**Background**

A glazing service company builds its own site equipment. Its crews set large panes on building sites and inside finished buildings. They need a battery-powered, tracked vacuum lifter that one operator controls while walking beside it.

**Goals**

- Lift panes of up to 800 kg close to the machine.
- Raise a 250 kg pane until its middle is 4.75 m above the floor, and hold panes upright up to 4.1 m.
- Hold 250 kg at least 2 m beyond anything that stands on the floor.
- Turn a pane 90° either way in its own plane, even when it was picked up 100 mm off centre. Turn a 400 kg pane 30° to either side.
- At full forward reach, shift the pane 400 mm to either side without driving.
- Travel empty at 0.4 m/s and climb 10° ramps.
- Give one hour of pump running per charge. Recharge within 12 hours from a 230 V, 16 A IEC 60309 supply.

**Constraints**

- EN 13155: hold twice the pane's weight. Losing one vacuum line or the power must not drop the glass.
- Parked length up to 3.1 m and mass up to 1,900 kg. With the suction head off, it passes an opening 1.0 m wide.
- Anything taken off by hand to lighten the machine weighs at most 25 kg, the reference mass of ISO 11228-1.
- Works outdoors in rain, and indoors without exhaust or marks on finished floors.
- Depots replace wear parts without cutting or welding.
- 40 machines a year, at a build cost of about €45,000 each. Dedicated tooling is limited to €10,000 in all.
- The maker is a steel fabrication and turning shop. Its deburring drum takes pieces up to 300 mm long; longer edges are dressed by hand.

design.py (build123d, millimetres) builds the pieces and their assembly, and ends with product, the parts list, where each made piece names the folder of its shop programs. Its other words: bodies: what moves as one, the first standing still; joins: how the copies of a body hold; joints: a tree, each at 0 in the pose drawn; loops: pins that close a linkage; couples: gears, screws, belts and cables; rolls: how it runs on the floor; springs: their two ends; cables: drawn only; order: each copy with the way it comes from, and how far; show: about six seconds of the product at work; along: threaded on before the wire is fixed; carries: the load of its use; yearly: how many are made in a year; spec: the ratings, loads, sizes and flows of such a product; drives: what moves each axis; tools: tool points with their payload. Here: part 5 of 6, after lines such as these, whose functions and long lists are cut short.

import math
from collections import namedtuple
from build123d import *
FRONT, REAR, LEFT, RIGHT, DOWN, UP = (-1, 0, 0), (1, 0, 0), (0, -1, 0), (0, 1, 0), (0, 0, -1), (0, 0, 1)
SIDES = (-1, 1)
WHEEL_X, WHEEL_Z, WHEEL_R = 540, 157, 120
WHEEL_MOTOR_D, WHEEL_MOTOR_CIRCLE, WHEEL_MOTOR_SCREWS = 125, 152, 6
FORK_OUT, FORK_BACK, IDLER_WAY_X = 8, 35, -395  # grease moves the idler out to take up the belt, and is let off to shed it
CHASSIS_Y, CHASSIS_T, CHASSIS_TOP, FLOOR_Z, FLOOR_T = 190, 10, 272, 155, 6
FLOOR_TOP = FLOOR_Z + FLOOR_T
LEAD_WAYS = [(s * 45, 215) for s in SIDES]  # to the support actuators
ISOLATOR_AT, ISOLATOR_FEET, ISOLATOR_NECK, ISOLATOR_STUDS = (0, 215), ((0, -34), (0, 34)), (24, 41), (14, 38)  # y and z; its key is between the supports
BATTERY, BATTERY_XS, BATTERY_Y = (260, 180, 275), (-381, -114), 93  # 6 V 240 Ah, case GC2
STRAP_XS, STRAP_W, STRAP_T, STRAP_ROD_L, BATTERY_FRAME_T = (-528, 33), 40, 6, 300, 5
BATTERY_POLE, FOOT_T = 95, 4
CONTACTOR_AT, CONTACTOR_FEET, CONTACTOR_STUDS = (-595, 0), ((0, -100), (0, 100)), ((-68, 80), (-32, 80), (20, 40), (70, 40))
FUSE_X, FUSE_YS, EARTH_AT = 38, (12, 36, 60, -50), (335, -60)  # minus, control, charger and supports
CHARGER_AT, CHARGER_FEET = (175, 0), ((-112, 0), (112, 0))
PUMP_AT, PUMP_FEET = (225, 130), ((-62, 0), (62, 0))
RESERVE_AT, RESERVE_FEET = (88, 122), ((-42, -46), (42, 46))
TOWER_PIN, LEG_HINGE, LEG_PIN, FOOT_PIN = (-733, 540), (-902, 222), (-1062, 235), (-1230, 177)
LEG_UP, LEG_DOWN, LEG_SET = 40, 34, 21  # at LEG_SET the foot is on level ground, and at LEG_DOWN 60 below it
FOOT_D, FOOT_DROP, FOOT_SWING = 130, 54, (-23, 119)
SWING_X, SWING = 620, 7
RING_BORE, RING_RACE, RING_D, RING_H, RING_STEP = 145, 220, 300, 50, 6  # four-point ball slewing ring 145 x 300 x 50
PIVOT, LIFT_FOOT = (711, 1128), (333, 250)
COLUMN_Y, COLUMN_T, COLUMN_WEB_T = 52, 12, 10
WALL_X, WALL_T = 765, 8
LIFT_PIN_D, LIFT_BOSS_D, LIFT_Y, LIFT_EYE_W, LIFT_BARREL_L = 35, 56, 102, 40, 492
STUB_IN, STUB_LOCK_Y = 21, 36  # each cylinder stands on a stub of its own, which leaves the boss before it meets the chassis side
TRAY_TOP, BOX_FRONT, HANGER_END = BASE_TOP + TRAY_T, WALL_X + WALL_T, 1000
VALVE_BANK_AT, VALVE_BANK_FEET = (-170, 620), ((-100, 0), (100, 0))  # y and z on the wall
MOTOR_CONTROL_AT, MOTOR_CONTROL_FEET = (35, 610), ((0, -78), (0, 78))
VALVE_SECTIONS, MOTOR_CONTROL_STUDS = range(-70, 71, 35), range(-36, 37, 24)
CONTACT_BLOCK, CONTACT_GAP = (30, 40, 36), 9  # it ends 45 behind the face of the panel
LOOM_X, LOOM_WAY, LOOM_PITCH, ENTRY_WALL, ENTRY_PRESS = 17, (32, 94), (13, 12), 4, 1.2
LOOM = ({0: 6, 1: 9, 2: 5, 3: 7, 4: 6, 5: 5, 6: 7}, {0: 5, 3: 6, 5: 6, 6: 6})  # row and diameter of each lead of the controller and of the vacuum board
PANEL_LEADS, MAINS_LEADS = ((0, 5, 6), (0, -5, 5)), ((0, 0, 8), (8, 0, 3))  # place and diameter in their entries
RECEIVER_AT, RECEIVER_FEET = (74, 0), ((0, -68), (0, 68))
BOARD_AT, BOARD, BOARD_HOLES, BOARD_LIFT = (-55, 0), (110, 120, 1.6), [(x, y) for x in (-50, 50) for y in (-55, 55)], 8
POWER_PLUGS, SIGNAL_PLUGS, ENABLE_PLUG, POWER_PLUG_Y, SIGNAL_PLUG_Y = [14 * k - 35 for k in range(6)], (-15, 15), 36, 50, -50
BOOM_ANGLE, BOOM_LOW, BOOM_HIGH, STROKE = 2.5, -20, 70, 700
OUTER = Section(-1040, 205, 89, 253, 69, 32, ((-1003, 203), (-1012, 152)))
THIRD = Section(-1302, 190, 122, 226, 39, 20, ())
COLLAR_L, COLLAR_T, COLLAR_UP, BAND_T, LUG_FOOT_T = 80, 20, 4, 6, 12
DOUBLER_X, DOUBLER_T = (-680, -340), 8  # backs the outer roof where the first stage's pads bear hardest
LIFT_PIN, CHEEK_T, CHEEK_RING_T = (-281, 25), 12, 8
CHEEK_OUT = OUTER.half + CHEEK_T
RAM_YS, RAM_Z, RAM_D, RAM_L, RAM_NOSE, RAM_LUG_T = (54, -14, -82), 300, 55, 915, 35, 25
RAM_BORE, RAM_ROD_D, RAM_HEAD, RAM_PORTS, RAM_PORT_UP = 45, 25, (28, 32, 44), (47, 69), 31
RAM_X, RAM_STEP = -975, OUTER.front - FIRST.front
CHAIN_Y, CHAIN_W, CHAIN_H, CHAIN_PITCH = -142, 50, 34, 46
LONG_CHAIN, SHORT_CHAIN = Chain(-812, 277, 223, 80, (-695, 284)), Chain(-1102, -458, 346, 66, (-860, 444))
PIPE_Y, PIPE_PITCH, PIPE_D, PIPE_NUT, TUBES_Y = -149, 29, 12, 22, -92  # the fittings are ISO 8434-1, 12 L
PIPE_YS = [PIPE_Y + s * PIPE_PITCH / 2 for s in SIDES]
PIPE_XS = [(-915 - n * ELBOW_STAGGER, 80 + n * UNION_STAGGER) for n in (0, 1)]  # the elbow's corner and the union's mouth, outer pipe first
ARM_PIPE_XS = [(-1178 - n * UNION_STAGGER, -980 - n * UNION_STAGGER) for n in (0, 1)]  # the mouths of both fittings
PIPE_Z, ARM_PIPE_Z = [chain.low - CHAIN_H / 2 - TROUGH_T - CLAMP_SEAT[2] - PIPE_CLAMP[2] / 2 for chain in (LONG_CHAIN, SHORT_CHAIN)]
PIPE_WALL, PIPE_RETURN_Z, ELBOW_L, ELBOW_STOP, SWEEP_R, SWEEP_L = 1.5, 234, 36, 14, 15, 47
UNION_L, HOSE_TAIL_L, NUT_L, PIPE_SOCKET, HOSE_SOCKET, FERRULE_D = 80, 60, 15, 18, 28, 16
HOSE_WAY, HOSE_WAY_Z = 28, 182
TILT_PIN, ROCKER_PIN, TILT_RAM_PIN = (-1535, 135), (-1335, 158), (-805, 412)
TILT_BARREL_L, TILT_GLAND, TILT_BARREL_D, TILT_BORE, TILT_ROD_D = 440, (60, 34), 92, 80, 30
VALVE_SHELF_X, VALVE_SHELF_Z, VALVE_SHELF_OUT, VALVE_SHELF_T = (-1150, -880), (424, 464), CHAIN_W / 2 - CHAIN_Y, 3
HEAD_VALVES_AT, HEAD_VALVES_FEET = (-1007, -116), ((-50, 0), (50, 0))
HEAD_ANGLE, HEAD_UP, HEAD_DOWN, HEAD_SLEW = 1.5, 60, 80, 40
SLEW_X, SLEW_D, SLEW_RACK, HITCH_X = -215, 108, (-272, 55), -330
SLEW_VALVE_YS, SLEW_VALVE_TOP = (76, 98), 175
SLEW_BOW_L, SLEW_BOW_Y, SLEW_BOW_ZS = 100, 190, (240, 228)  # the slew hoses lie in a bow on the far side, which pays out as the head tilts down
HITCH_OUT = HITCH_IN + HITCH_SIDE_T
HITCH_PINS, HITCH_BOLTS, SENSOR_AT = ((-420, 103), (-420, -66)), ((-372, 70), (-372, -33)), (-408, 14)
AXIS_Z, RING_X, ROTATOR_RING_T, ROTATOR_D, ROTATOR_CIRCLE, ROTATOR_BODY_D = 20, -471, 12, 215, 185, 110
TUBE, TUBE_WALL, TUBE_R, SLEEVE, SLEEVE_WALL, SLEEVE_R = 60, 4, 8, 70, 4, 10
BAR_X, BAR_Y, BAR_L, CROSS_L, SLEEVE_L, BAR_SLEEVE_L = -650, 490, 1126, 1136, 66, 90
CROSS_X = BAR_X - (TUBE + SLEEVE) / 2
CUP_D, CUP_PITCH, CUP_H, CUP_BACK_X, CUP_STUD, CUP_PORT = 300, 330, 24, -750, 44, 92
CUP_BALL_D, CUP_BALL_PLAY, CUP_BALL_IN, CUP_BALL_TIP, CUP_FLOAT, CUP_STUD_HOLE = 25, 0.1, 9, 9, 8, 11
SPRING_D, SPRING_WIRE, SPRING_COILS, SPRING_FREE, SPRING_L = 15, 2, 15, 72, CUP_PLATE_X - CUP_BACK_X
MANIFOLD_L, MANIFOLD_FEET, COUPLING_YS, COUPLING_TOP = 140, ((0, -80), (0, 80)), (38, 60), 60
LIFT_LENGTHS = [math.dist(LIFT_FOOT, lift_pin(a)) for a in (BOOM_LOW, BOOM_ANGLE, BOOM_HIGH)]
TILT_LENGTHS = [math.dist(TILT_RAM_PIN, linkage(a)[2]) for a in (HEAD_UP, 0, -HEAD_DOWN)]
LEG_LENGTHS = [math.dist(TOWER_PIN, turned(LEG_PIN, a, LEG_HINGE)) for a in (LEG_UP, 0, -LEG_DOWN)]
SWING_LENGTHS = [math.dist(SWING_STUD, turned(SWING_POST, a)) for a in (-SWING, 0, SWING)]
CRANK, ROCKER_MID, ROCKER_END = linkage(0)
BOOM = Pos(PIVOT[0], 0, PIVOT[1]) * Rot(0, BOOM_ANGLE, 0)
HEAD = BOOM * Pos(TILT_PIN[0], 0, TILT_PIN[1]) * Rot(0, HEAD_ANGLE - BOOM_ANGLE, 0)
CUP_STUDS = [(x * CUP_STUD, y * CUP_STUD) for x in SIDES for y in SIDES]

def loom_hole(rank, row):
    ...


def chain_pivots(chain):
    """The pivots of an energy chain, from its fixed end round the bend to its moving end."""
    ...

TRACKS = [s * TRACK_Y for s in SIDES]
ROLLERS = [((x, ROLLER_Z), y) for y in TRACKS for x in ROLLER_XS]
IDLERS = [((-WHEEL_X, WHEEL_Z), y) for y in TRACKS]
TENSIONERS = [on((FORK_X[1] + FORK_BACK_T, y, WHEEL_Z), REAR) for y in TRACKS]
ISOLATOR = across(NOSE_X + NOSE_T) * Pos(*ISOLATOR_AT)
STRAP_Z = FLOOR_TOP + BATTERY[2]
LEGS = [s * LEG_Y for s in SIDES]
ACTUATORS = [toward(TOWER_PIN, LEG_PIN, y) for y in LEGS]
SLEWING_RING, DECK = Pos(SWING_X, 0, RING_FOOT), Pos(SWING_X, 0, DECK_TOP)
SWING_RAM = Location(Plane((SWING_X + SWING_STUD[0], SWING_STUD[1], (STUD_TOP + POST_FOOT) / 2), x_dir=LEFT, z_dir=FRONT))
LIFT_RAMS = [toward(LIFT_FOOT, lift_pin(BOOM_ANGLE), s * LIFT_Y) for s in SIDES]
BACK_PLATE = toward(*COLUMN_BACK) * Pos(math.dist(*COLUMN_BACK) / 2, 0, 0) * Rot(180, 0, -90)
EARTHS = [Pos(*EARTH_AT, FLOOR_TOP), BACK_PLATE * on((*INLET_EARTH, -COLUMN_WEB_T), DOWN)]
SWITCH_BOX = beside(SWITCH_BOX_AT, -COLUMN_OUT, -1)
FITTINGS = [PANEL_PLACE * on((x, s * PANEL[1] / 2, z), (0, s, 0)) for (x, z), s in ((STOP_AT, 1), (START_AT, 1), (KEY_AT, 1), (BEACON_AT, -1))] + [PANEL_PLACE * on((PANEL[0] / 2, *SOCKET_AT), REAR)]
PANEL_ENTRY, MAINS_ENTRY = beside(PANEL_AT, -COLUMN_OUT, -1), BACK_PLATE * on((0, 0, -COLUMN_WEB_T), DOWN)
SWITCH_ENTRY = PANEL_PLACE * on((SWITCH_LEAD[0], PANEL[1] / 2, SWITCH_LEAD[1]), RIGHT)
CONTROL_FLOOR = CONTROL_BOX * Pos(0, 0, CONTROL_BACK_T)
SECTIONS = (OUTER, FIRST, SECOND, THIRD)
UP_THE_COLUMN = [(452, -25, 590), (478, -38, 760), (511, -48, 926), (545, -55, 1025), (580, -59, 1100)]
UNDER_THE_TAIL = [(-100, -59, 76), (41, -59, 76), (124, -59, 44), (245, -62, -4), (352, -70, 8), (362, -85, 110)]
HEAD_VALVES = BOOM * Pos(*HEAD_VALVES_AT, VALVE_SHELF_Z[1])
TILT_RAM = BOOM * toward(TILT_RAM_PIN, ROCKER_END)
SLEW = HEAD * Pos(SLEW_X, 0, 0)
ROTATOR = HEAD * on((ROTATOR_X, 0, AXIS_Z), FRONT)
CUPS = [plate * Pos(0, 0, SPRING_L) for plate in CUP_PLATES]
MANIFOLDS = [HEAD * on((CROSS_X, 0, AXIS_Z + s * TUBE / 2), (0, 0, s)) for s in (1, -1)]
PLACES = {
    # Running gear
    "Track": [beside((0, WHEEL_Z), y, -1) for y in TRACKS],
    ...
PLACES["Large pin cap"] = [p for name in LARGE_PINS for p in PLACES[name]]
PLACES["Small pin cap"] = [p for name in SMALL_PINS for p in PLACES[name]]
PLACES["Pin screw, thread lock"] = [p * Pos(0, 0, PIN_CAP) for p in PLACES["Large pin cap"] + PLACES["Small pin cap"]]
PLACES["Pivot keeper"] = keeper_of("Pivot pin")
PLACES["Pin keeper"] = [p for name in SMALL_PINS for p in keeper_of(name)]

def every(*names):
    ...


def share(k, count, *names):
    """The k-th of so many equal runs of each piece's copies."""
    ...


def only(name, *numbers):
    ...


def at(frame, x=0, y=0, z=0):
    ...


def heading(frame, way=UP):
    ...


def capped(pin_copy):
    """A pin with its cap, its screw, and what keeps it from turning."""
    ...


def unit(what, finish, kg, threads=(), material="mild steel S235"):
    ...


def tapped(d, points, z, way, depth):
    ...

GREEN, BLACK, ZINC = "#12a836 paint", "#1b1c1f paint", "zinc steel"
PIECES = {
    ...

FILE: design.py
    "Tube plug": unit("ribbed plug for square tube 60 x 60", "black plastic", 0.02, material="HDPE"),
    "Vacuum cup": unit("suction cup 300 mm, EPDM lip on an aluminium plate, 0.7 bar", "#232226 rubber", 2.4, tapped(8, CUP_STUDS, 0, UP, 15), "aluminium 6061-T6"),
    "Vacuum manifold": unit("vacuum manifold with non-return valve, bistable 3/2 suck and release valve 24 V 8 W, vacuum switch, gauge and four couplings", BLACK, 0.9, material="aluminium 6061-T6"),
}
PIECES["Chassis floor"]["threads"] = tapped(6, [(x, 0) for x in STRAP_XS], 0, UP, FLOOR_T)
for name, tube in zip(("Outer", "First", "Second"), SECTIONS):
    PIECES[f"{name} collar"]["threads"] = tapped(16, tube.screws, 0, UP, COLLAR_T)

HANDS = ("left", "right")
BODIES = {
    "chassis": ["Chassis floor-1"],
    **{f"{hand} sprocket": share(k, 2, "Wheel motor hub", "Sprocket", "Sprocket screw") for k, hand in enumerate(HANDS)},
    **{f"{hand} fork": share(k, 2, "Fork back", "Fork arm", "Tensioner ram", "Idler axle", "Axle screw, thread lock", "Idler distance tube", "Idler bearing inner ring") + share(6 + k, 8, "Axle spacer") for k, hand in enumerate(HANDS)},
    **{f"{hand} idler": share(k, 2, "Idler hub", "Idler disc", "Idler bearing outer ring") for k, hand in enumerate(HANDS)},
    **{f"roller {k + 1}": share(k, 6, "Track roller", "Roller bearing outer ring") for k in range(6)},
    **{f"{hand} support": share(k, 2, "Leg plate", "Leg boss", "Leg bush") + capped(f"Leg pin-{k + 1}") for k, hand in enumerate(HANDS)},
    **{f"{hand} foot": share(k, 2, "Foot lug", "Foot disc") + capped(f"Support pin-{k + 5}") for k, hand in enumerate(HANDS)},
    **{f"{hand} actuator": share(k, 2, "Support actuator drive", "Support actuator tube", "Support actuator cap") for k, hand in enumerate(HANDS)},
    **{f"{hand} actuator rod": share(k, 2, "Support actuator rod") for k, hand in enumerate(HANDS)},
    "column": every(*list(PLACES)[list(PLACES).index("Box wall") : list(PLACES).index("Outer left shell")])
    + every("Slewing ring outer", "Column screw", "Column base", "Swing post", "Left column side", "Right column side", "Column front", "Column back", "Pivot boss", "Pivot bush")
    + every("Ballast cheek", "Ballast bar", "Small ballast plate", "Large ballast plate", "Ballast hanger", "Ballast washer", "Linch pin", "Bar collar", "Collar screw, thread lock", "Base edge trim", "Cable clip")
    + every("Stub boss", "Lift stub", "Stub lock")
    + ["Earth terminal-2", "Swing pin cap-2", "Swing pin screw, thread lock-2", *only("Bundle tie", 1, 2)],
    "swing barrel": every("Swing barrel"),
    "swing rod": every("Swing rod"),
    **{f"{hand} lift barrel": share(k, 2, "Lift barrel") for k, hand in enumerate(HANDS)},
    **{f"{hand} lift rod": share(k, 2, "Lift rod", "Lift rod guard") for k, hand in enumerate(HANDS)},
    "boom": every("Outer left shell", "Outer right shell", "Outer collar", "Outer band", "Outer lug foot", "Outer lug", "Boom cheek", "Cheek ring", "Boom saddle", "Tail tab", "Manual tube", "Manual tube screw", "Trough lug", "Long trough", "Long energy chain", "Long chain pin")
    + every("Roof doubler", "Hose guide", "Clamp seat", "Outer boom pipe", "Inner boom pipe", "Pipe elbow", "Hose elbow", "Cable tie")
    + ["Lift boss-1", "Bundle tie-3", *capped("Lift pin-1"), *capped("Pivot pin-1"), *share(0, 2, "Chain screw, thread lock")]
    + [copy for name in ("Hose bush", "Pipe clamp", "Pipe clamp bolt, thread lock", "Pipe union") for copy in only(name, 1, 2)],
    "first stage": every("First left shell", "First right shell", "First collar", "First band", "First lug foot", "First lug", "Grease nipple"),
    "second stage": every("Second left shell", "Second right shell", "Second collar", "Second band", "Second lug foot", "Second lug", "Chain arm", "Long chain end", "Short trough", "Short energy chain", "Short chain pin", "Arm clamp seat", "Arm pipe", "Hose tail")
    + ["Pipe clamp-3", "Pipe clamp bolt, thread lock-3", *share(0, 2, "Chain end screw, thread lock"), *share(1, 2, "Chain screw, thread lock"), *only("Pipe union", 3, 4)],
    "third stage": every("Third lower shell", "Third upper shell", "Third lug", "Nose packer", "Nose bridge", "Nose plate", "Valve shelf", "Short chain end", "Head valve block", "Valve block screw, thread lock")
    + [*share(0, 2, "Linkage boss", "Linkage bush"), *share(1, 2, "Chain end screw, thread lock"), *capped("Tilt cylinder pin-1")],
    "rocker": every("Rocker plate", "Rocker tie") + capped("Linkage pin-2") + capped("Linkage pin-4") + capped("Linkage pin-5"),
    "link": every("Link plate") + share(1, 2, "Linkage boss", "Linkage bush"),
    "tilt barrel": every("Tilt barrel"),
    "tilt rod": every("Tilt rod"),
    "carrier": every("Carrier cheek", "Carrier front", "Slew jaw", "Slew actuator shaft", "Slew shim", "Slew screw", "Slew dowel") + capped("Linkage pin-1") + capped("Linkage pin-3"),
    "head": every("Slew actuator housing", "Hitch back", "Hitch lug", "Hitch screw", "Hitch bolt", "Hitch shim", "Rotator side", "Rotator ring", "Rotator case", "Rotator screw", "Head inclinometer") + capped("Hitch pin-1") + capped("Hitch pin-2"),
    "cup frame": every("Rotator output", *list(PLACES)[list(PLACES).index("Neck flange") : list(PLACES).index("Vacuum cup")]),
    **{f"cup {k + 1}": share(k, len(CUPS), "Vacuum cup", "Cup washer", "Cup screw, thread lock") for k in range(len(CUPS))},
}
STAGES = ("boom", "first stage", "second stage", "third stage")
for k in range(3):
    BODIES[STAGES[k]] += share(k, 3, "Guide screw", "Guide nut", "Front wear pad", "Front pad shim", "Telescope barrel", "Barrel washer", "Barrel nut")
    BODIES[STAGES[k + 1]] += share(k, 3, "Bottom wear pad", "Pad pin", "Side wear pad", "Rear pad shim", "Telescope rod", "Rod head, thread lock", "Rod nut, thread lock")


def joined(kind, many, few):
    """Joins each of many to one of few, in equal runs."""
    many, few = [every(names) if isinstance(names, str) else names for names in (many, few)]
    return [[copy, few[k * len(few) // len(many)], kind] for k, copy in enumerate(many)]


def welded(names, *others):
    """MAG fillet welds from each of these copies to each of the others."""
    as_copies = lambda v: every(v) if isinstance(v, str) else v
    return [[a, b, "weld"] for a in as_copies(names) for other in others for b in as_copies(other)]


FRAME_HALVES = share(0, 2, "Left frame half", "Right frame half") + share(1, 2, "Left frame half", "Right frame half")

COLUMN_SIDES = every("Left column side", "Right column side")
SHELLS = [every(f"{name} left shell", f"{name} right shell") for name in ("Outer", "First", "Second")] + [every("Third lower shell", "Third upper shell")]
BOOM_PIPES = every("Outer boom pipe", "Inner boom pipe")
KEEPER_SEATS = ["Cheek ring-2", *only("Support tower", 2, 3, 1, 4), *only("Foot lug", 1, 4), *only("Leg plate", 1, 4), *2 * ["Carrier cheek-2", "Rocker plate-2"], "Rocker plate-2", "Nose plate-2", *2 * ["Rotator side-2"]]
JOINS = [
    *joined("weld", every("Pivot keeper", "Pin keeper"), KEEPER_SEATS),
    *joined("press", "Lift pin lock", "Lift boss"),
    *joined("press", "Stub lock", "Stub boss"),
    *welded("Swing stud", "Chassis deck"),
    *welded("Swing post", "Column base"),
    *joined("press", "Slew dowel", "Slew jaw"),
    *joined("press", "Neck dowel", "Neck flange"),
    *welded("Chassis side", "Chassis floor", "Chassis front", "Chassis bulkhead", "Chassis deck", "Cross beam"),
    *welded("Chassis floor", "Chassis front", "Chassis bulkhead", "Battery frame"),
    *welded(FRAME_HALVES[1:3], "Cross beam"),
    *joined("weld", "Left frame half", "Right frame half"),
    *welded("Chassis deck", "Chassis bulkhead"),
    *joined("weld", "Hood tab", "Chassis side"),
    *joined("weld", "Hood rest", "Chassis side"),
    *[j for k in (0, 1) for j in welded(share(k, 2, "Left frame half", "Right frame half"), share(k, 2, "Frame end", "Frame rib"))],
    *joined("weld", "Fork guide", FRAME_HALVES),
    *joined("weld", "Fork arm", "Fork back"),
    *joined("weld", "Idler disc", "Idler hub"),
    *joined("press", every("Roller bearing outer ring", "Idler bearing outer ring"), every("Track roller", "Idler hub")),
    *welded("Support tower", "Support back"),
    *[j for k in (0, 1) for j in welded(share(k, 2, "Leg plate"), share(k, 2, "Leg boss"))],
    *joined("press", "Leg bush", "Leg boss"),
    *joined("weld", "Foot lug", "Foot disc"),
    *welded(COLUMN_SIDES, "Column base", "Column front", "Column back", "Pivot boss", "Stub boss", "Box wall"),
    *welded("Ballast cheek", "Column base", "Box wall"),
    *welded("Box wall", "Column base", "Box tray", "Box rail"),
    *welded("Ballast hanger", "Box wall", "Box tray"),
    *joined("press", "Pivot bush", "Pivot boss"),
    *joined("press", "Lift rod guard", "Lift rod"),
    *welded("Rack cheek", "Rack arm"),
    *joined("weld", "Rack rest", "Rack arm"),
    *joined("weld", "Rain hood", "Box cover"),
    *joined("snap", "Linch pin", "Ballast bar"),
    *joined("clamp", "Bar collar", "Ballast bar"),
    *[[*halves, "weld"] for halves in SHELLS],
    *[j for name, shells in zip(("Outer", "First", "Second"), SHELLS) for j in joined("weld", f"{name} collar", shells) + welded(shells, f"{name} band", f"{name} lug foot") + welded(f"{name} lug", f"{name} lug foot")],
    *joined("press", "Pad pin", SHELLS[1] + SHELLS[2] + 2 * SHELLS[3][:1]),
    *joined("weld", "Boom cheek", SHELLS[0]),
    *joined("weld", "Cheek ring", "Boom cheek"),
    *welded("Boom cheek", "Lift boss"),
    *welded(SHELLS[0], "Boom saddle", "Tail tab", "Roof doubler"),
    *welded("Hose guide", "Outer left shell", ["Boom cheek-1"]),
    *welded("Clamp seat", "Long trough"),
    *welded("Arm clamp seat", "Short trough"),
    *welded("Trough lug", "Outer left shell", "Long trough"),
    *joined("press", "Hose bush", every("Trough lug") + 2 * every("Chassis front") + 2 * every("Support back")),
    *joined("press", every("Base edge trim", "Wall edge trim", "Lead grommet", "Aerial grommet"), every("Column base", "Box wall", "Panel housing", "Radio controller")),
    *joined("press", every("Loom entry seal", "Panel entry seal", "Mains entry seal"), every("Control back", "Left column side", "Column back")),
    *joined("glue", every("Control gasket", "Panel gasket"), every("Control back", "Left column side")),
    *welded("Panel lid", "Panel housing"),
    *joined("clamp", "Contact block", every("Emergency stop button", "Start button", "Key switch")),
    *joined("clamp", 2 * BOOM_PIPES + every("Arm pipe"), "Pipe clamp"),
    *joined("crimp", every("Pipe elbow", "Pipe union", "Hose tail"), 2 * BOOM_PIPES + 2 * every("Arm pipe")),
    *joined("crimp", "Hose elbow", "Pipe elbow"),
    *joined("tie", "Cable tie", "Inner boom pipe"),
    *welded("Short trough", "Second lug", "Chain arm"),
    *welded("Nose packer", SHELLS[3]),
    *joined("weld", "Nose plate", "Nose packer"),
    *joined("weld", "Nose bridge", SHELLS[3]),
    *welded("Nose plate", "Nose bridge"),
    *welded("Nose plate", share(0, 2, "Linkage boss")),
    *welded(["Nose plate-1"], "Third lug", "Valve shelf"),
    *welded("Link plate", share(1, 2, "Linkage boss")),
    *welded("Rocker plate", "Rocker tie"),
    *joined("press", "Linkage bush", "Linkage boss"),
    *welded("Carrier front", "Carrier cheek", "Slew jaw"),
    *welded("Hitch lug", "Hitch back"),
    *welded("Rotator side", "Rotator ring"),
    *welded("Neck tube", "Neck flange", "Frame disc"),
    *welded("Cross tube", "Frame disc"),
    *joined("weld", "Bar sleeve", "Cup bar"),
    *joined("press", "Tube plug", every("Cup bar", "Cross tube")),
    *joined("weld", "Clamp boss", "Cup sleeve"),
    *joined("weld", "Cup plate", "Cup sleeve"),
    *joined("weld", "Cup stem", "Cup plate"),
]


def joint(kind, base, moves, point, axis, span=None, name=None, **more):
    return {"name": name or moves, "type": kind, "on": base, "moves": moves, "at": point, "axis": list(axis), **({"range": list(span)} if span else {}), **more}


def hinge(base, moves, point, y=0, frame=Pos(), **more):
    return joint("hinge", base, moves, at(frame, point[0], y, point[1]), RIGHT, **more)


def ram(base, moves, frame, lengths):
    return joint("slide", base, moves, at(frame), heading(frame, REAR), (round(lengths[0] - lengths[1], 1), round(lengths[2] - lengths[1], 1)))


FORWARD = heading(BOOM, FRONT)
JOINTS = [
    *[hinge("chassis", f"{hand} sprocket", (WHEEL_X, WHEEL_Z), y, name=f"{hand} track") for hand, y in zip(HANDS, TRACKS)],
    *[joint("slide", "chassis", f"{hand} fork", at(TENSIONERS[k]), REAR, (-FORK_OUT, FORK_BACK), holds_by=share(k, 2, "Tensioner ram", "Track tensioner")) for k, hand in enumerate(HANDS)],
    *[hinge(f"{hand} fork", f"{hand} idler", *idler) for hand, idler in zip(HANDS, IDLERS)],
    *[hinge("chassis", f"roller {k + 1}", *roller) for k, roller in enumerate(ROLLERS)],
    *[hinge("chassis", f"{hand} support", LEG_HINGE, y, span=(-LEG_DOWN, LEG_UP)) for hand, y in zip(HANDS, LEGS)],
    *[hinge(f"{hand} support", f"{hand} foot", FOOT_PIN, y, span=FOOT_SWING, holds_by="load") for hand, y in zip(HANDS, LEGS)],
    *[hinge("chassis", f"{hand} actuator", TOWER_PIN, y) for hand, y in zip(HANDS, LEGS)],
    *[ram(f"{hand} actuator", f"{hand} actuator rod", frame, LEG_LENGTHS) for hand, frame in zip(HANDS, ACTUATORS)],
    joint("hinge", "chassis", "column", at(SLEWING_RING, z=RING_H / 2), UP, (-SWING, SWING), "swing"),
    joint("hinge", "chassis", "swing barrel", at(SWING_RAM), UP),
    ram("swing barrel", "swing rod", SWING_RAM, SWING_LENGTHS),
    hinge("column", "boom", PIVOT, span=(BOOM_LOW - BOOM_ANGLE, BOOM_HIGH - BOOM_ANGLE), name="lift"),
    *[hinge("column", f"{hand} lift barrel", LIFT_FOOT, s * LIFT_Y) for hand, s in zip(HANDS, SIDES)],
    *[ram(f"{hand} lift barrel", f"{hand} lift rod", frame, LIFT_LENGTHS) for hand, frame in zip(HANDS, LIFT_RAMS)],
    *[joint("slide", STAGES[k], STAGES[k + 1], at(BOOM, SECTIONS[k].front, 0, (THIRD.bottom + THIRD.top) / 2), FORWARD, (0, STROKE), f"telescope {k + 1}") for k in range(3)],
    hinge("third stage", "carrier", TILT_PIN, frame=BOOM, span=(-HEAD_DOWN, HEAD_UP), name="tilt"),
    hinge("third stage", "rocker", ROCKER_PIN, frame=BOOM),
    hinge("rocker", "link", ROCKER_MID, frame=BOOM),
    hinge("third stage", "tilt barrel", TILT_RAM_PIN, frame=BOOM),
    ram("tilt barrel", "tilt rod", TILT_RAM, TILT_LENGTHS),
    joint("hinge", "carrier", "head", at(SLEW, z=AXIS_Z), heading(HEAD), (-HEAD_SLEW, HEAD_SLEW), "slew"),
    joint("hinge", "head", "cup frame", at(ROTATOR), heading(ROTATOR), (-180, 180), "rotation"),
    *[joint("slide", "cup frame", f"cup {k + 1}", at(place), heading(place, DOWN), (0, CUP_FLOAT), holds_by="load") for k, place in enumerate(CUPS)],
]
SPRINGS = [{"copy": copy, "from": ["cup frame", at(place)], "to": [f"cup {k // len(CUP_STUDS) + 1}", at(place, z=SPRING_L)]} for k, (copy, place) in enumerate(zip(every("Cup spring"), PLACES["Cup spring"]))]
LOOPS = [
    *[{"between": [f"{hand} actuator rod", f"{hand} support"], "at": [LEG_PIN[0], y, LEG_PIN[1]], "axis": RIGHT} for hand, y in zip(HANDS, LEGS)],
    *[{"between": [f"{hand} lift rod", "boom"], "at": at(BOOM, LIFT_PIN[0], s * LIFT_Y, LIFT_PIN[1]), "axis": RIGHT} for hand, s in zip(HANDS, SIDES)],
    {"between": ["swing rod", "column"], "at": at(SWING_RAM, SWING_LENGTHS[1]), "axis": UP},
    {"between": ["link", "carrier"], "at": at(BOOM, CRANK[0], 0, CRANK[1]), "axis": RIGHT},
    {"between": ["tilt rod", "rocker"], "at": at(BOOM, ROCKER_END[0], 0, ROCKER_END[1]), "axis": RIGHT},
]


def drive(name, by, rated, peak, speed):
    return {"joint": name, "by": by, "rated": rated, "peak": peak, "speed": speed, "brake": True}


# Rated and peak are what the pump or the motor drives, less 5% for the cylinders' seals; what valves and brakes hold at rest is not counted.
# The pumps give 26 l/min below 60 bar, which is what both tracks take, and 6 l/min above; the motor draws 150 A at 250 bar and 190 A at 315.
# Only the lift's section gets the pump's full 315 bar; the swing's is limited to 180, and the others' to 250. Motors and slew unit are rated at 210 bar, with their peak at 250.
# The swing's figures are those of its rod side at its shortest lever, 205 mm.
# The lift has two cylinders; its figures are those of both at 250 and 315 bar with the boom level, and fall to half at 70 degrees, as the load does
# The tilt's figures are those of its rod side at its shortest lever, 69 mm at 80 degrees down; an upright pane of 800 kg asks 6700 N m.
# The telescope's figures are those of its rod side; the piston side is relieved at 175 bar and holds to 225, so it pushes no harder, and the barrel's nut bears 50 kN.
# One valve section feeds it, and sequence valves give the stages their order.
# The supports' figures are those of 15 kN at their shortest lever, 62 mm. They are set without load, and their brakes hold 50 kN; the chart asks 27 kN, and 36 kN swung to one side.
DRIVES = [
    *[drive(f"{hand} track", share(k, 2, "Wheel motor case", "Wheel motor hub"), 1100, 1280, 200) for k, hand in enumerate(HANDS)],
    *[drive(f"{hand} support", share(k, 2, "Support actuator drive", "Support actuator rod"), 930, 930, 4) for k, hand in enumerate(HANDS)],
    drive("swing", every("Swing barrel", "Swing rod"), 3300, 3300, 2),
    drive("lift", ["Lift barrel-1", "Lift rod-1"], 31800, 40100, 3),
    *[drive(f"telescope {k + 1}", share(k, 3, "Telescope barrel", "Telescope rod"), 26100, 26100, 60) for k in range(3)],
    drive("tilt", every("Tilt barrel", "Tilt rod"), 7050, 7050, 5),
    drive("slew", every("Slew actuator housing", "Slew actuator shaft"), 2600, 3100, 5),
    drive("rotation", every("Rotator case", "Rotator output"), 1200, 1400, 6),
]


# ======== Cables, hoses and pipes


def by(body, frame, *corners):
    """Corners of a way, given in that frame and carried by that body."""
    return [(body, (frame * Pos(corner)).position) for corner in corners]


def chassis(*corners):
    return by("chassis", Pos(), *corners)


def column(*corners):
    return by("column", Pos(), *corners)


def lane(corners, aside, left):
    """A way beside this one: so far along y, and so far to its left as it is seen from the near side."""
    flat = [Vector(x, z) for x, _, z in corners]
    ways = [(b - a).normalized() for a, b in zip(flat, flat[1:])]
    shifts = [(a + b).rotate(Axis.Z, 90) * (left / (1 + a.dot(b))) for a, b in zip(ways[:1] + ways, ways + ways[-1:])]
    return [(x + shift.X, y + aside, z + shift.Y) for (x, y, z), shift in zip(corners, shifts)]


def drawn(d, finish, points):
    return {"d": d, "finish": finish, "through": [[body, [round(v, 2) for v in point], [round(v, 4) for v in way]] for body, point, way in points]}


def cable(d, finish, *parts, bend=None):
    """Runs straight from corner to corner and rounds each one."""
    bodies, corners = zip(*[corner for part in parts for corner in part])
    points, last = [], len(corners) - 2
    for k, (a, b) in enumerate(zip(corners, corners[1:])):
        way, length = (b - a).normalized(), (b - a).length
        back = min(bend or 6 * d, length / (1 if k in (0, last) else 2))
        start, end = 0 if k == 0 else back, length if k == last else length - back
        points += [(bodies[k], a + way * start, way)] + [(bodies[k + 1], a + way * end, way)] * (end - start > 2)
    return drawn(d, finish, points)


def coiled(finish, cup_body, *corners):
    """A coiled polyurethane tube about a line through these corners of the head; its ends run out straight, the last to its cup."""
    line = Edge.make_spline(corners)
    quarters = 4 * round(line.length / COIL_PITCH)

    def wound(k):
        t = min(max(k / quarters, 0), 1)
        radius = COIL_R * min(max(min(k, quarters - k) - 8, 0) / 4, 1)
        across = (Vector(REAR) - (line % t) * (line % t).X).normalized()
        return (HEAD * Pos(line @ t + across.rotate(Axis((0, 0, 0), line % t), 90 * k) * radius)).position

    return drawn(6, finish, [(cup_body if k == quarters else "cup frame", wound(k), (wound(k + 0.05) - wound(k - 0.05)).normalized()) for k in (0, *range(8, quarters - 7), quarters)])


COIL_R, COIL_PITCH = 17, 15
HOSE, RED, BLUE, EARTH, SLEEVING, FREE = "black rubber", "#e0202a plastic", "#1c78dc plastic", "#9fc41e plastic", "#1e1e22 plastic", 400

# Batteries in series, through isolator, fuse and contactor to the pump's motor controller; the charger feeds them through a fuse of its own
POLES, POLE_Z = [x + s * BATTERY_POLE for x in BATTERY_XS for s in SIDES], STRAP_Z + 8
STUDS = [(CONTACTOR_AT[0], y, FLOOR_TOP + z + 14) for y, z in CONTACTOR_STUDS]
FUSES = [(CONTACTOR_AT[0] + FUSE_X, y, FLOOR_TOP + 50) for y in FUSE_YS]
ISOLATOR_POLES = [at(ISOLATOR, s * ISOLATOR_STUDS[0], ISOLATOR_STUDS[1], 14) for s in SIDES]
CONTROLLER_STUDS = [(WALL_X + WALL_T + 65, MOTOR_CONTROL_AT[0] + y, MOTOR_CONTROL_AT[1] - 45) for y in MOTOR_CONTROL_STUDS]
over_batteries = lambda y, z=452: [(-548, y, 400), (-535, y, z), (40, y, z)]
POWER = [
    *[cable(11, HOSE, chassis((POLES[1] + 9, s * BATTERY_Y, POLE_Z), (POLES[2] - 9, s * BATTERY_Y, POLE_Z))) for s in SIDES],
    cable(11, HOSE, chassis((POLES[3], 9 - BATTERY_Y, POLE_Z), (POLES[3], -60, POLE_Z), (POLES[3], 0, 480), (POLES[3], 60, POLE_Z), (POLES[3], BATTERY_Y - 9, POLE_Z))),
    cable(11, RED, chassis((POLES[0] - 9, BATTERY_Y, POLE_Z), (-555, BATTERY_Y, POLE_Z), (-610, 0, 385), (*ISOLATOR_POLES[0][:2], 330), ISOLATOR_POLES[0])),
    cable(11, RED, chassis(ISOLATOR_POLES[1], (*ISOLATOR_POLES[1][:2], 300), (-595, 70, 300), STUDS[3])),
    cable(11, RED, chassis(STUDS[2], (-595, 20, 330), (-595, -32, 330), STUDS[1])),
    cable(11, RED, chassis(STUDS[0], (-595, -68, 310), *over_batteries(-28, 456), (250, -20, 456)), column((480, -12, 467), (880, -12, 467), (880, CONTROLLER_STUDS[0][1], 565), CONTROLLER_STUDS[0])),
    cable(11, HOSE, chassis((POLES[0], 9 - BATTERY_Y, POLE_Z), (POLES[0], -42, POLE_Z), (-400, -42, 456), (40, -42, 456), (250, 4, 470)), column((480, 4, 467), (880, 4, 467), (880, CONTROLLER_STUDS[1][1], 565), CONTROLLER_STUDS[1])),
    *[cable(11, finish, column(stud, (x, stud[1], stud[2]), (x, y, 585), (x, y, TRAY_TOP + 172))) for finish, stud, x, y in zip((RED, HOSE), CONTROLLER_STUDS[2:], (942, 968), (-205, -205))],
    cable(5, RED, chassis((120, 14, FLOOR_TOP + 180), (120, 14, 452), *over_batteries(56)[::-1], (FUSES[2][0], FUSE_YS[2], 300), FUSES[2])),
    cable(5, HOSE, chassis((POLES[0] - 9, -BATTERY_Y, POLE_Z), (-545, -BATTERY_Y, POLE_Z), (FUSES[0][0], -60, 340), (FUSES[0][0], FUSE_YS[0], 290), FUSES[0])),
    cable(5, HOSE, chassis((120, -14, FLOOR_TOP + 180), (120, -14, 445), (40, -62, 452), (POLES[0] + 20, -62, 448), (POLES[0] + 6, 6 - BATTERY_Y, POLE_Z))),
    cable(8, HOSE, by("column", BACK_PLATE, (0, 0, 0), (0, 0, -50)), column((650, -40, 760), (560, -40, 540), (480, -40, 500)), chassis((240, -20, 430), (240, -20, FLOOR_TOP + 180))),
    cable(3, EARTH, by("column", MAINS_ENTRY, (*MAINS_LEADS[1][:2], -COLUMN_WEB_T), (*MAINS_LEADS[1][:2], 22)), by("column", EARTHS[1], (34, 0, 20), (18, 0, 2))),
    cable(3, EARTH, chassis((CHARGER_AT[0] + 100, -20, 185), (375, -20, 185), (378, EARTH_AT[1], 175)), by("chassis", EARTHS[0], (18, 0, 2))),
]

# Oil from the tank through the pump to the valve bank, and from its sections to the drives
VALVE_FACE, VALVE_PORTS = WALL_X + WALL_T + 70, [VALVE_BANK_AT[0] + y + s * 8 for y in VALVE_SECTIONS for s in SIDES]


HOSE_LEVELS = [364 + 12 * k for k in range(4)] + [412 + 9 * k for k in range(6)]


def from_valve(k, y):
    """From the k-th port down and out through the wall."""
    z = HOSE_LEVELS[k]
    return column((VALVE_FACE, VALVE_PORTS[k], VALVE_BANK_AT[1]), (876, VALVE_PORTS[k], VALVE_BANK_AT[1]), (872, VALVE_PORTS[k], z), (850, y, z), (740, y, z))


def down_the_middle(k, x, y):
    return from_valve(k, y) + column((x, y, HOSE_LEVELS[k]))


HYDRAULICS = [
    cable(26, HOSE, column((955, 110, TRAY_TOP + 85), (955, 85, TRAY_TOP + 85))),
    cable(16, HOSE, column((955, 55, TRAY_TOP + 125), (955, 55, 540), (925, 20, 620), (925, -90, 642), (VALVE_FACE, -90, 642))),
    cable(16, HOSE, column((VALVE_FACE, -120, 642), (900, -120, 675), (900, 90, 675), (862, 157, 675))),
    *[cable(12, HOSE, down_the_middle(2 * k + n, SWING_X + 22 - 14 * n, s * 24), chassis((SWING_X + 22 - 14 * n, s * 24, 140 + 34 * n), (WHEEL_X, s * 10, 140 + 34 * n), (WHEEL_X, s * 75, 140 + 34 * n)), bend=40) for k, s in enumerate(SIDES) for n in (0, 1)],
    *[cable(10, HOSE, down_the_middle(4 + n, SWING_X - 12, 7 - 14 * n), chassis((SWING_X - 12, 7 - 14 * n, 205), (690, 7 - 14 * n, 205)), by("swing barrel", SWING_RAM, (120 + 20 * n, -92, 0), (120 + 20 * n, -55, 0))) for n in (0, 1)],
    *[cable(10, HOSE, from_valve(6 + n, -38 + 12 * n), column((520, -38 + 12 * n, 430 + 9 * n), (450, -38 + 12 * n, 520)), by("left lift barrel", LIFT_RAMS[0], (330, 14 * n - 7, -52), (385, 14 * n - 7, -50))) for n in (0, 1)],
    *[cable(10, HOSE, by("left lift barrel", LIFT_RAMS[0], (x, 15, -43)), by("right lift barrel", LIFT_RAMS[1], (x, -15, -43))) for x in (400, 425)],
]

# Pressure, return, both vacuum circuits and the bus: up the column, round the boom's tail, forward to the chains and on to the head
LANE_STEP, LANE_ASIDE = 6.5, 4.5


def to_the_tail(k, beside_it=False):
    """The lanes are staggered, from -2 at the back of the bundle to 2 at its front."""
    aside, left = LANE_ASIDE * (1 if k % 2 or beside_it else -1), LANE_STEP * k
    return column(*lane(UP_THE_COLUMN, aside, left)) + by("boom", BOOM, *lane(UNDER_THE_TAIL, aside, left))


def in_chain(chain, body, next_body, aside, left):
    """In at the fixed end, round the bend and out through the moving end."""
    pivots, (x, z) = chain_pivots(chain), chain.end
    bend = [(p.X, CHAIN_Y, p.Y) for p in pivots if p.X > chain.bend - 2 * CHAIN_PITCH]
    way = lane([(chain.start - 20, CHAIN_Y, chain.low), *bend, (x, CHAIN_Y, z), (x - 75, CHAIN_Y, z)], aside, left)
    return by(body, BOOM, *way[:-2]) + by(next_body, BOOM, *way[-2:])


def long_chain(aside, left):
    return in_chain(LONG_CHAIN, "boom", "second stage", aside, left)


def short_chain(aside, left):
    return in_chain(SHORT_CHAIN, "second stage", "third stage", aside, left) + by("third stage", BOOM, *lane([(-980, CHAIN_Y, 436), (-1030, CHAIN_Y + 6, 402)], aside, left))


def through_the_chains(aside, x, y):
    """For the lines that pass under the pipes of the second stage, and turn up between or behind them at x and y."""
    low, high, lane_y = LONG_CHAIN.end[1] - 7, SHORT_CHAIN.low + 6, CHAIN_Y + aside
    turn = by("second stage", BOOM, (-880, lane_y, low), (-1190, lane_y, low), (x, y, low), (x, y, high + 12), (-1170, lane_y, high))
    return long_chain(aside, 6) + turn + short_chain(aside, 6)


OVER_THE_VALVES = [(x, HEAD_VALVES_AT[1] - 18, z) for x, z in ((-1130, 405), (-1198, 462), (-1232, 600), (-1205, 690), (-1125, 708), (-1050, 660))]
UPPER_BUNDLE, LOWER_BUNDLE = [(-1090, -188, 490), (-1214, -186, 430), (-1300, -186, 325), (-1375, -146, 255), (-1453, -123, 208)], [(-1134, -168, 392), (-1214, -196, 345), (-1296, -198, 265), (-1375, -170, 190), (-1460, -158, 165)]
LOOP_ABOVE, LOOP_BELOW = [(-150, -70, 200), (-236, -10, 285), (-340, 0, 325), (-420, 0, 285), (-400, 0, 160)], [(-190, -160, 100), (-245, -155, -40), (-258, -130, -285), (-355, -120, -310), (-490, -115, -270), (-570, -115, -155)]


def to_the_rotator(aside, left):
    return by("third stage", BOOM, *lane(UPPER_BUNDLE, aside, left)) + by("carrier", HEAD, (-40, -128 + aside, 105 - left)) + by("head", HEAD, *lane(LOOP_ABOVE, aside, left))


def to_the_cups(aside, left):
    return by("third stage", BOOM, *lane(LOWER_BUNDLE, aside, left)) + by("carrier", HEAD, (-70, -164 + aside, 110 - left)) + by("head", HEAD, *lane(LOOP_BELOW, aside, left))


BOOM_LINES = []
for n, y in enumerate(PIPE_YS):
    (front, rear), (arm_front, arm_rear), slew_y, aside = PIPE_XS[n], ARM_PIPE_XS[n], SLEW_VALVE_YS[n], 10 * SIDES[n]
    turn_x = arm_front - HOSE_TAIL_L - 32
    bow = [(SLEW_RACK[0] + u, v, SLEW_BOW_ZS[n]) for u, v in ((SLEW_BOW_L / 2, 0), (SLEW_BOW_L, SLEW_BOW_Y), (0, SLEW_BOW_Y), (0, slew_y))]
    elbow = (HEAD_VALVES_AT[0] + 43, HEAD_VALVES_AT[1] + 44 * n - 22, VALVE_SHELF_Z[1] + 130)
    BOOM_LINES += [
        cable(10, HOSE, from_valve(8 + n, 24 + 12 * n), column((480, 14 * n - 14, 450)), to_the_tail(n - 2), by("boom", BOOM, (310, y, 170), (rear + UNION_L + 40, y, PIPE_Z), (rear + UNION_L - HOSE_SOCKET, y, PIPE_Z))),
        cable(10, HOSE, by("boom", BOOM, (front + SWEEP_L - 4, y, PIPE_RETURN_Z), (front + SWEEP_L + 14, y, PIPE_RETURN_Z)), long_chain(aside, -6), by("second stage", BOOM, (-860, CHAIN_Y + aside, ARM_PIPE_Z), (arm_rear + UNION_L + 12, y, ARM_PIPE_Z), (arm_rear + UNION_L - HOSE_SOCKET, y, ARM_PIPE_Z))),
        cable(10, HOSE, by("second stage", BOOM, (arm_front - HOSE_TAIL_L + 4, y, ARM_PIPE_Z), (turn_x, y, ARM_PIPE_Z), (turn_x, y, 368), (-1190, CHAIN_Y + aside, 340)), short_chain(aside, -6), by("third stage", BOOM, *lane(OVER_THE_VALVES, 12 * n - 6, 0), elbow)),
        cable(10, HOSE, by("third stage", HEAD_VALVES, (-20 + 30 * n, -42, 45), (-20 + 30 * n, -75, 45)), to_the_rotator(12 * n - 6, 6), by("head", HEAD, (-385, 12 * n - 6, 110), (-385, 12 * n - 6, AXIS_Z + 39))),
        cable(8, HOSE, by("third stage", HEAD_VALVES, (-20 + 30 * n, -42, 70), (-20 + 30 * n, -70, 70)), to_the_rotator(10 * n - 5, -5)[:-4], by("head", HEAD, *bow, (SLEW_RACK[0], slew_y, SLEW_VALVE_TOP))),
        cable(8, HOSE, by("third stage", HEAD_VALVES, (-50, 44 * n - 22, 117), (-50, 44 * n - 22, 190 - 20 * n)), by("tilt barrel", TILT_RAM, (385 - 315 * n, 0, -170), (385 - 315 * n, 0, -TILT_BARREL_D / 2)), bend=FREE),
    ]
for s, finish in zip(SIDES, (RED, BLUE)):
    manifold, tank = MANIFOLDS[s < 0], (RESERVE_AT[0] + 22, s * RESERVE_AT[1], FLOOR_TOP + 305)
    along_the_boom = by("boom", BOOM, (270, TUBES_Y + s * 5.5, 172), (200, TUBES_Y + s * 5.5, HOSE_WAY_Z - 2), (-900, TUBES_Y + s * 5.5, HOSE_WAY_Z - 2), (-950, TUBES_Y - 8 + s * 5.5, 240), (-895, TUBES_Y - 26 + s * 5.5, 262), (-862, CHAIN_Y + 5.5 * s, 242))
    BOOM_LINES += [
        cable(10, finish, chassis((PUMP_AT[0] - 20, s * PUMP_AT[1], FLOOR_TOP + 151), (PUMP_AT[0] - 20, s * PUMP_AT[1], 390), (RESERVE_AT[0] + 50, s * RESERVE_AT[1], 390))),
        cable(10, finish, chassis(tank, (200, s * RESERVE_AT[1], tank[2]), (300, -34, 470 + 6 * s), (440 + 11 * s, -34, 490)), to_the_tail(1 - s), along_the_boom, through_the_chains(5.1 * s - 7, -1282 + 6 * s, PIPE_Y), to_the_cups(6 * s, 0), by("cup frame", HEAD, (-620, -130, AXIS_Z + s * 60), (CROSS_X, -135, AXIS_Z + s * 60)), by("cup frame", manifold, (0, s * -MANIFOLD_L / 2, 24))),
    ]
    for n, k in enumerate((-0.5, 1.5, 0.5, -1.5) if s < 0 else (-1.5, 0.5, 1.5, -0.5)):  # each circuit takes every other cup
        side, z = (-1 if n < 2 else 1), k * CUP_PITCH
        port = (CUP_BACK_X + 20, side * (BAR_Y - CUP_PORT), AXIS_Z + z)
        y, crosses = side * COUPLING_YS[(z * s < 0)], z * s < 0
        middle = (-635, side * (250 if crosses else 290), AXIS_Z + (0 if crosses else (s * 170 + z) / 2))
        BOOM_LINES.append(coiled(finish, f"cup {round(4.5 + side * (2 - k))}", (CROSS_X, y, AXIS_Z + s * (TUBE / 2 + COUPLING_TOP)), (CROSS_X + 12, y + side * 30, AXIS_Z + s * (135 if crosses else 165)), *[(-650, side * 175, AXIS_Z + s * 110)] * crosses, middle, (-672, port[1] - side * 25, AXIS_Z + z * 0.9), port))

# Two hoses reach the head of the third cylinder's rod; each barrel passes the oil on to the rod of the cylinder beside it
PORT_Z = RAM_Z + RAM_PORT_UP
for n, (d, port) in enumerate(((8, RAM_PORTS[0]), (8, RAM_PORTS[1]), (4, sum(RAM_PORTS) / 2))):
    xs, y = [RAM_X - k * RAM_STEP - port for k in range(3)], 22 - 10 * n
    BOOM_LINES.append(cable(d, HOSE, by("third stage", HEAD_VALVES, (-75, y, 30), (xs[2] - HEAD_VALVES_AT[0], y, 30)), by("third stage", BOOM, (xs[2], RAM_YS[2] - 30, PORT_Z + 50), (xs[2], RAM_YS[2] - 30, PORT_Z), (xs[2], RAM_YS[2] - 9, PORT_Z))))
    BOOM_LINES += [cable(d, HOSE, by(STAGES[k], BOOM, (xs[k - 1], RAM_YS[k] + 13, PORT_Z), (xs[k - 1], RAM_YS[k - 1] - 9, PORT_Z))) for k in (1, 2) if n < 2]
# The encoders' leads go to the end of each cylinder that a chain or the boom reaches: the rod heads of the third and second, and the valve of the first
SOCKET_X = RAM_X - RAM_STEP - sum(RAM_PORTS) / 2
ROOF_CONDUIT = [(-20, 20, OUTER.top + 7), *[(x, 20, OUTER.top + DOUBLER_T + 7) for x in (-280, -915)]]
BOOM_LINES += [
    cable(4, HOSE, by("third stage", HEAD_VALVES, (-75, -30, 12), (-175, -30, 12)), by("third stage", BOOM, (-1182, -138, 412), (-1120, -136, 398)), short_chain(0, -6)[::-1], by("second stage", BOOM, (-1180, -125, 356), (-1160, -70, 354), (SOCKET_X, RAM_YS[1] - 16, 356), (SOCKET_X, RAM_YS[1], PORT_Z + 8))),
    cable(4, HOSE, column((785, -82, 635), (785, -48, 635), (785, -28, 503), (740, -32, 470), (520, -32, 480)), to_the_tail(2, beside_it=True), by("boom", BOOM, (325, -60, 175), (215, -42, 258), (120, -42, 257), *ROOF_CONDUIT, (-945, 26, PORT_Z), (-945, RAM_YS[0] - 13, PORT_Z))),
    cable(PIPE_D, ZINC, by("boom", BOOM, *ROOF_CONDUIT)),
]
BOOM_LINES += [
    *[cable(8, ZINC, by(STAGES[k], BOOM, *[(RAM_X - k * RAM_STEP + x, RAM_YS[k] - y, RAM_Z - z) for x, y, z in ((60, 18, 21), (72, 24, 27), (RAM_L - 42, 24, 27), (RAM_L - 30, 18, 21))])) for k in range(3)],
    cable(34, SLEEVING, by("third stage", BOOM, *OVER_THE_VALVES), bend=FREE),
    cable(36, SLEEVING, to_the_rotator(0, 0), bend=FREE),
    cable(34, SLEEVING, to_the_cups(0, 0), bend=FREE),
]


# Control leads leave the control box side by side through the column's wall
def out_of_box(rank, row, z):
    """Rank 0 goes to the controller and rank 1 to the vacuum board."""
    x, y = loom_hole(rank, row)
    return by("column", CONTROL_FLOOR, (LOOM_X + x, y, z), (LOOM_X + x, y, -25 - COLUMN_T - 12 * row))


def from_controller(row):
    return by("column", CONTROL_FLOOR, (RECEIVER_AT[0] - 34, loom_hole(0, row)[1], 30)) + out_of_box(0, row, 30)


def from_board(row, x, y):
    x, top = BOARD_AT[0] + x, 52 + 2 * row
    return by("column", CONTROL_FLOOR, (x, y, BOARD_LIFT + BOARD[2]), (x, y, top)) + out_of_box(1, row, top)


def straight_down(lead, z):
    x, y, _ = lead[-1][1]
    return lead + column((x, y, z))


def down_the_column(lead, z):
    """Straight down from where the lead comes in, then forward under the hood."""
    return straight_down(lead, z) + column((480, lead[-1][1].Y, z))


def through_the_nose(s, z):
    y = LEAD_WAYS[s > 0][0]
    return chassis((-632, s * 125, z + 20), (-632, y, z), (-730, y, z), (-800, s * 80, z + 45))


def to_actuator(s, x):
    return by(f"{HANDS[s > 0]} actuator", ACTUATORS[s > 0], (x, -s * 70, 58), (x, -s * 25, 58))


def to_support(row, s):
    over = chassis((250, s * 40, 490), *over_batteries(s * 70, 462)[::-1], (-560, s * 130, 330))
    return cable(LOOM[0][row], HOSE, down_the_column(from_controller(row), 524), over, through_the_nose(s, LEAD_WAYS[0][1] + 5), to_actuator(s, 185), bend=26)


def support_supply(s):
    x, y, z = FUSES[3]
    return cable(7, HOSE, chassis(FUSES[3], (x, y, z + 40), (x + 15, s * 30 - 40, z + 45), (x + 15, s * 120, z + 45)), through_the_nose(s, LEAD_WAYS[0][1] - 3), to_actuator(s, 205), bend=26)


def to_panel(lead, entry, fitting, depth):
    x, y, d = entry
    return cable(d, HOSE, lead, by("column", PANEL_ENTRY, (x, y, -34), (x, y, 21)), by("column", fitting, (16, 0, -depth - 8), (6, 0, -depth)), bend=22)


def along_the_boom_to_the_chain(s):
    y = TUBES_Y + s * 3.8
    return by("boom", BOOM, (270, y, HOSE_WAY_Z), (200, y, HOSE_WAY_Z + 7), (-885, y, HOSE_WAY_Z + 7), (-920, y, 228), (-865, CHAIN_Y + 22 + 4 * s, 240))


CONTACTS = CONTACT_GAP + CONTACT_BLOCK[2]

LEADS = [
    to_panel(from_controller(0), PANEL_LEADS[0], FITTINGS[0], CONTACTS),
    cable(4, HOSE, by("column", FITTINGS[4], (0, 0, -18), (4, -8, -25)), by("column", FITTINGS[2], (CONTACT_BLOCK[0] / 2, -8, 8 - CONTACTS))),
    *[cable(4, HOSE, by("column", button, (CONTACT_BLOCK[0] / 2, 0, 8 - CONTACTS)), by("column", FITTINGS[2], (-CONTACT_BLOCK[0] / 2, 0, 8 - CONTACTS))) for button in FITTINGS[:2]],
    cable(6, HOSE, by("column", SWITCH_BOX, (18, -68, 26), (18, -90, 26)), by("column", SWITCH_ENTRY, (0, 0, 24), (0, 0, -58)), by("column", FITTINGS[2], (6, 0, -CONTACTS - 16), (0, 0, -CONTACTS)), bend=16),
    cable(LOOM[0][1], HOSE, down_the_column(from_controller(1), 524), chassis((250, 30, 480), *over_batteries(36)[::-1], (FUSES[1][0], FUSE_YS[1], 300), FUSES[1])),
    to_support(2, 1),
    to_support(5, -1),
    *[support_supply(s) for s in SIDES],
    cable(LOOM[0][3], HOSE, straight_down(from_controller(3), 590), column((752, 8, 590), (752, 8, 505), (800, 8, 505), (800, -60, 505), (800, -60, 620), (800, -82, 620))),
    cable(LOOM[0][4], HOSE, straight_down(from_controller(4), 580), column((735, 20, 580), (752, 20, 508), (800, 20, 508), (800, 20, 542))),
    cable(LOOM[0][6], HOSE, straight_down(from_controller(6), 620), column((600, -28, 530), (470, -34, 520)), to_the_tail(1), along_the_boom_to_the_chain(-1), through_the_chains(6.8, -1276, -122), by("third stage", BOOM, *lane(OVER_THE_VALVES, 0, 10), (-890, HEAD_VALVES_AT[1], 640)), by("third stage", HEAD_VALVES, (118, 0, 94))),
    cable(6, HOSE, by("third stage", HEAD_VALVES, (40, -42, 58), (40, -80, 58)), to_the_rotator(0, -13), by("head", HEAD, (-440, -95, 150), (-450, -100, 70), (SENSOR_AT[0] - 18, -HITCH_OUT - 9, SENSOR_AT[1] + 18))),
    cable(5, HOSE, by("head", HEAD, (SENSOR_AT[0] - 18, -HITCH_OUT - 9, SENSOR_AT[1] - 18), (-450, -122, -24), (-518, -122, AXIS_Z), (-518, -71, AXIS_Z))),
    cable(5, HOSE, by("head", HEAD, (SENSOR_AT[0] + 26, -HITCH_OUT - 8, SENSOR_AT[1]), (-340, -97, 0), (-290, -95, -10), (-290, -SLEW_D / 2, -10))),
    cable(4, HOSE, by("third stage", HEAD_VALVES, (60, 42, 80), (60, 75, 80)), by("tilt barrel", TILT_RAM, (130, 0, -120), (130, 0, -TILT_BARREL_D / 2)), bend=FREE),
    cable(5, HOSE, column((800, 50, 542), (800, 36, 490), (735, 36, 450), (SWING_X - 28, 20, 440)), chassis((SWING_X - 28, 20, 214), (600, 42, 210), (690, 42, 210)), by("swing barrel", SWING_RAM, (100, -85, 0), (100, -55, 0))),
    cable(5, HOSE, column((785, -82, 605), (785, -55, 605), (785, -36, 498), (740, -40, 455), (520, -42, 465), (450, -42, 555)), by("left lift barrel", LIFT_RAMS[0], (412, 0, -90), (412, 0, -58))),
    cable(7, HOSE, by("column", CONTROL_FLOOR, (RECEIVER_AT[0] - 34, 50, 40), (0, 62, 62), (BOARD_AT[0] + POWER_PLUGS[0], 62, 62), (BOARD_AT[0] + POWER_PLUGS[0], POWER_PLUG_Y, 40), (BOARD_AT[0] + POWER_PLUGS[0], POWER_PLUG_Y, BOARD_LIFT + BOARD[2]))),
    cable(5, HOSE, by("column", CONTROL_FLOOR, (RECEIVER_AT[0] - 34, -50, 42), (BOARD_AT[0] + SIGNAL_PLUGS[1], -50, 42), (BOARD_AT[0] + SIGNAL_PLUGS[1], SIGNAL_PLUG_Y, BOARD_LIFT + BOARD[2]))),
    cable(4, HOSE, by("column", CONTROL_FLOOR, (RECEIVER_AT[0] - 34, -50, 32), (BOARD_AT[0] + ENABLE_PLUG, -50, 32), (BOARD_AT[0] + ENABLE_PLUG, SIGNAL_PLUG_Y, BOARD_LIFT + BOARD[2]))),
    to_panel(from_board(0, POWER_PLUGS[5], POWER_PLUG_Y), PANEL_LEADS[1], FITTINGS[3], 18),
    # One lead of seven cores, from three plugs of the board, takes the coils and switches of both manifolds.
    cable(LOOM[1][3], HOSE, down_the_column(from_board(3, POWER_PLUGS[3], POWER_PLUG_Y), 508), to_the_tail(-2, beside_it=True), along_the_boom_to_the_chain(1), through_the_chains(13.6, -1286, -122), to_the_cups(0, 9), by("cup frame", HEAD, (-620, -118, AXIS_Z + 75), (CROSS_X + 12, -120, AXIS_Z + 60)), by("cup frame", MANIFOLDS[0], (12, -MANIFOLD_L / 2, 26))),
    *[cable(4, HOSE, from_board(3, x, y)[:3], by("column", CONTROL_FLOOR, (LOOM_X + loom_hole(1, 3)[0], 0, 20))) for x, y in ((POWER_PLUGS[4], POWER_PLUG_Y), (SIGNAL_PLUGS[0], SIGNAL_PLUG_Y))],
    cable(LOOM[1][3], HOSE, *[by("cup frame", MANIFOLDS[s < 0], *[(x, s * y, 26) for x, y in ((0, MANIFOLD_L / 2), (0, 115), (50, 115))][::s]) for s in (1, -1)]),
]
for n, s in enumerate(SIDES):
    to_pump = chassis((330, s * 30, 440), (250, s * 90, 440), (258, s * PUMP_AT[1], 330), (258, s * PUMP_AT[1], FLOOR_TOP + 98))
    LEADS.append(cable(LOOM[1][6 - n], HOSE, down_the_column(from_board(6 - n, POWER_PLUGS[1 + n], POWER_PLUG_Y), 508), to_pump))

# Supply rails; the battery isolator cuts them all
#   24 V traction: four 6 V 240 Ah batteries, isolator, fuse 200 A, contactor, 35 mm2 cables to the motor controller and the 3 kW pump motor (160 A, 190 A at its peak).
#   24 V supports: behind the contactor, fuse 30 A, two cores of 2.5 mm2 to the driver in each actuator (10 A each); without it their brakes hold.
#   24 V control: ahead of the contactor, fuse 40 A, two cores of 6 mm2 (15 A) to the radio controller and on to the vacuum board (fuse 15 A).
#   5 V logic: regulator on the vacuum board, 10 mA.  230 V: inlet to the charger alone; column and chassis each have an earth wire.
#   The charger gives 24 V 30 A through a fuse of 40 A.
# Drivers and their cables
#   Radio controller: signals alone to both support actuators, with their potentiometers and load cells; the contactor's coil (in the control supply cable),
#   the coils of the valve bank (tracks, swing, lift, boom feed) and by CAN the motor controller, the swing encoder, the lift sensors, the first stage's encoder,
#   the head valve block (telescope, tilt, slew, rotation) with the encoders of telescope and tilt, and the head's inclinometer with those of slew and rotator.
#   The brakes of tracks and rotator are sprung and lifted by the oil; cylinders stand on their holding valves.
#   The panel cable brings key, start, the support switches, the tether socket and both channels of the stop button, whose relay drops the oil valves
#   and the contactor, and with that the pump and both supports.
#   Vacuum board: two pumps (3 A each, a fuse of 5 A each), the suck and the release coils of both manifolds (a fuse of 2 A for each pair),
#   the manifolds' vacuum switches and the beacon (fuse 1 A); it stays live after a stop. Each pump stops on its own switch when its tank is drawn down.
#   A pulse on the suck coil joins the cups to their tank; one on the release coil shuts the tank and vents the cups. The valve stays as it was set, with or without current.
#   The release coils get their 24 V through a contact of the radio controller, which closes only while both release buttons are held.
#   A non-return valve in each manifold keeps its cups drawn if the hose from the tank is cut.
#   The beacon is fed while all is well; without its feed it flashes and sounds from its own battery.
CABLES = POWER + HYDRAULICS + BOOM_LINES + LEADS


# ======== Order of assembly


def put(names, way=UP, travel=300):
    return [{"put": every(names) if isinstance(names, str) else names, "from": list(way), "travel": travel}]


def place_of(copy):
    name, _, k = copy.rpartition("-")
    return PLACES[name][int(k) - 1]


def fit(names, travel=40, sense=1):
    """Each copy comes in along its own z axis."""
    ways = {}
    for copy in every(names) if isinstance(names, str) else names:
        ways.setdefault(tuple(sense * v + 0 for v in heading(place_of(copy))), []).append(copy)
    return [step for way, some in ways.items() for step in put(some, way, travel)]


def steered(names, *moves):
    """Comes in by several straight moves, given from its place outward."""
    return [{"put": every(names) if isinstance(names, str) else names, "path": [[round(w * length, 2) for w in way] for way, length in moves]}]


def from_sides(names, travel=60):
    left, right = every(names) if isinstance(names, str) else names
    return put([left], LEFT, travel) + put([right], RIGHT, travel)


def group(name, way, travel, *steps):
    return [{"group": name, "steps": [step for some in steps for step in some]}, *put([f"@{name}"], way, travel)]


def pin_in(copy, travel=260):
    pin_copy, cap_copy, screw_copy, _ = capped(copy)
    return fit([pin_copy], travel, -1) + fit([cap_copy], 20) + fit([screw_copy], 30)


def keepers(name, *numbers):
    """Welded on with their pins in place as gauges."""
    return [step for k in numbers for step in put(capped(f"{name}-{k}")[-1:], heading(PLACES[name][k - 1], DOWN), 10)]


def bearings(k):
    inner, outer = [every(f"Roller bearing {part} ring", f"Idler bearing {part} ring")[2 * k : 2 * k + 2] for part in ("inner", "outer")]
    tube = every("Roller distance tube", "Idler distance tube")[k]
    return put([inner[0], outer[0]], LEFT, 30) + put([tube], RIGHT, 120) + put([inner[1], outer[1]], RIGHT, 30)


def idler(k):
    part = lambda name: share(k, 2, name)
    wheel = group(f"idler {k + 1}", FRONT, 260, put(part("Idler hub")), put(part("Idler disc"), LEFT, 90), bearings(6 + k), fit(share(6 + k, 8, "Axle spacer"), 10))
    return group(f"fork {k + 1}", FRONT, 420, put(part("Fork back")), put(part("Fork arm"), FRONT, 30), put(part("Track tensioner") + part("Tensioner ram"), REAR, 30), wheel, put(part("Idler axle"), LEFT, 150), fit(part("Axle screw, thread lock"), 15))


def roller(k):
    return group(f"roller unit {k + 1}", DOWN, 100, put(share(k, 6, "Track roller")), bearings(k), put(share(k, 6, "Roller axle"), LEFT, 150), fit(share(k, 8, "Axle spacer"), 15))


def motor_screw(copy, side):
    """Comes up beside the motor, and over or under it to its hole."""
    x = place_of(copy).position.X - WHEEL_X
    round_it = round(WHEEL_MOTOR_CIRCLE / 2 - abs(x), 2)
    return steered([copy], ((0, -side, 0), 45), *[(REAR if x > 0 else FRONT, round_it)] * (round_it > 0), (DOWN, 240))


def lift_cylinder(k):
    """Goes down between column and chassis side with its stub in its eye, and then in."""
    side = (0, SIDES[k], 0)
    steps = put(share(k, 2, "Lift barrel", "Lift rod", "Lift rod guard")) + put(share(k, 2, "Lift stub"), side, 110)
    return [{"group": f"lift cylinder {k + 1}", "steps": steps}, *steered([f"@lift cylinder {k + 1}"], (side, CHEEK_OUT - STUB_IN + 1), (UP, 400))]
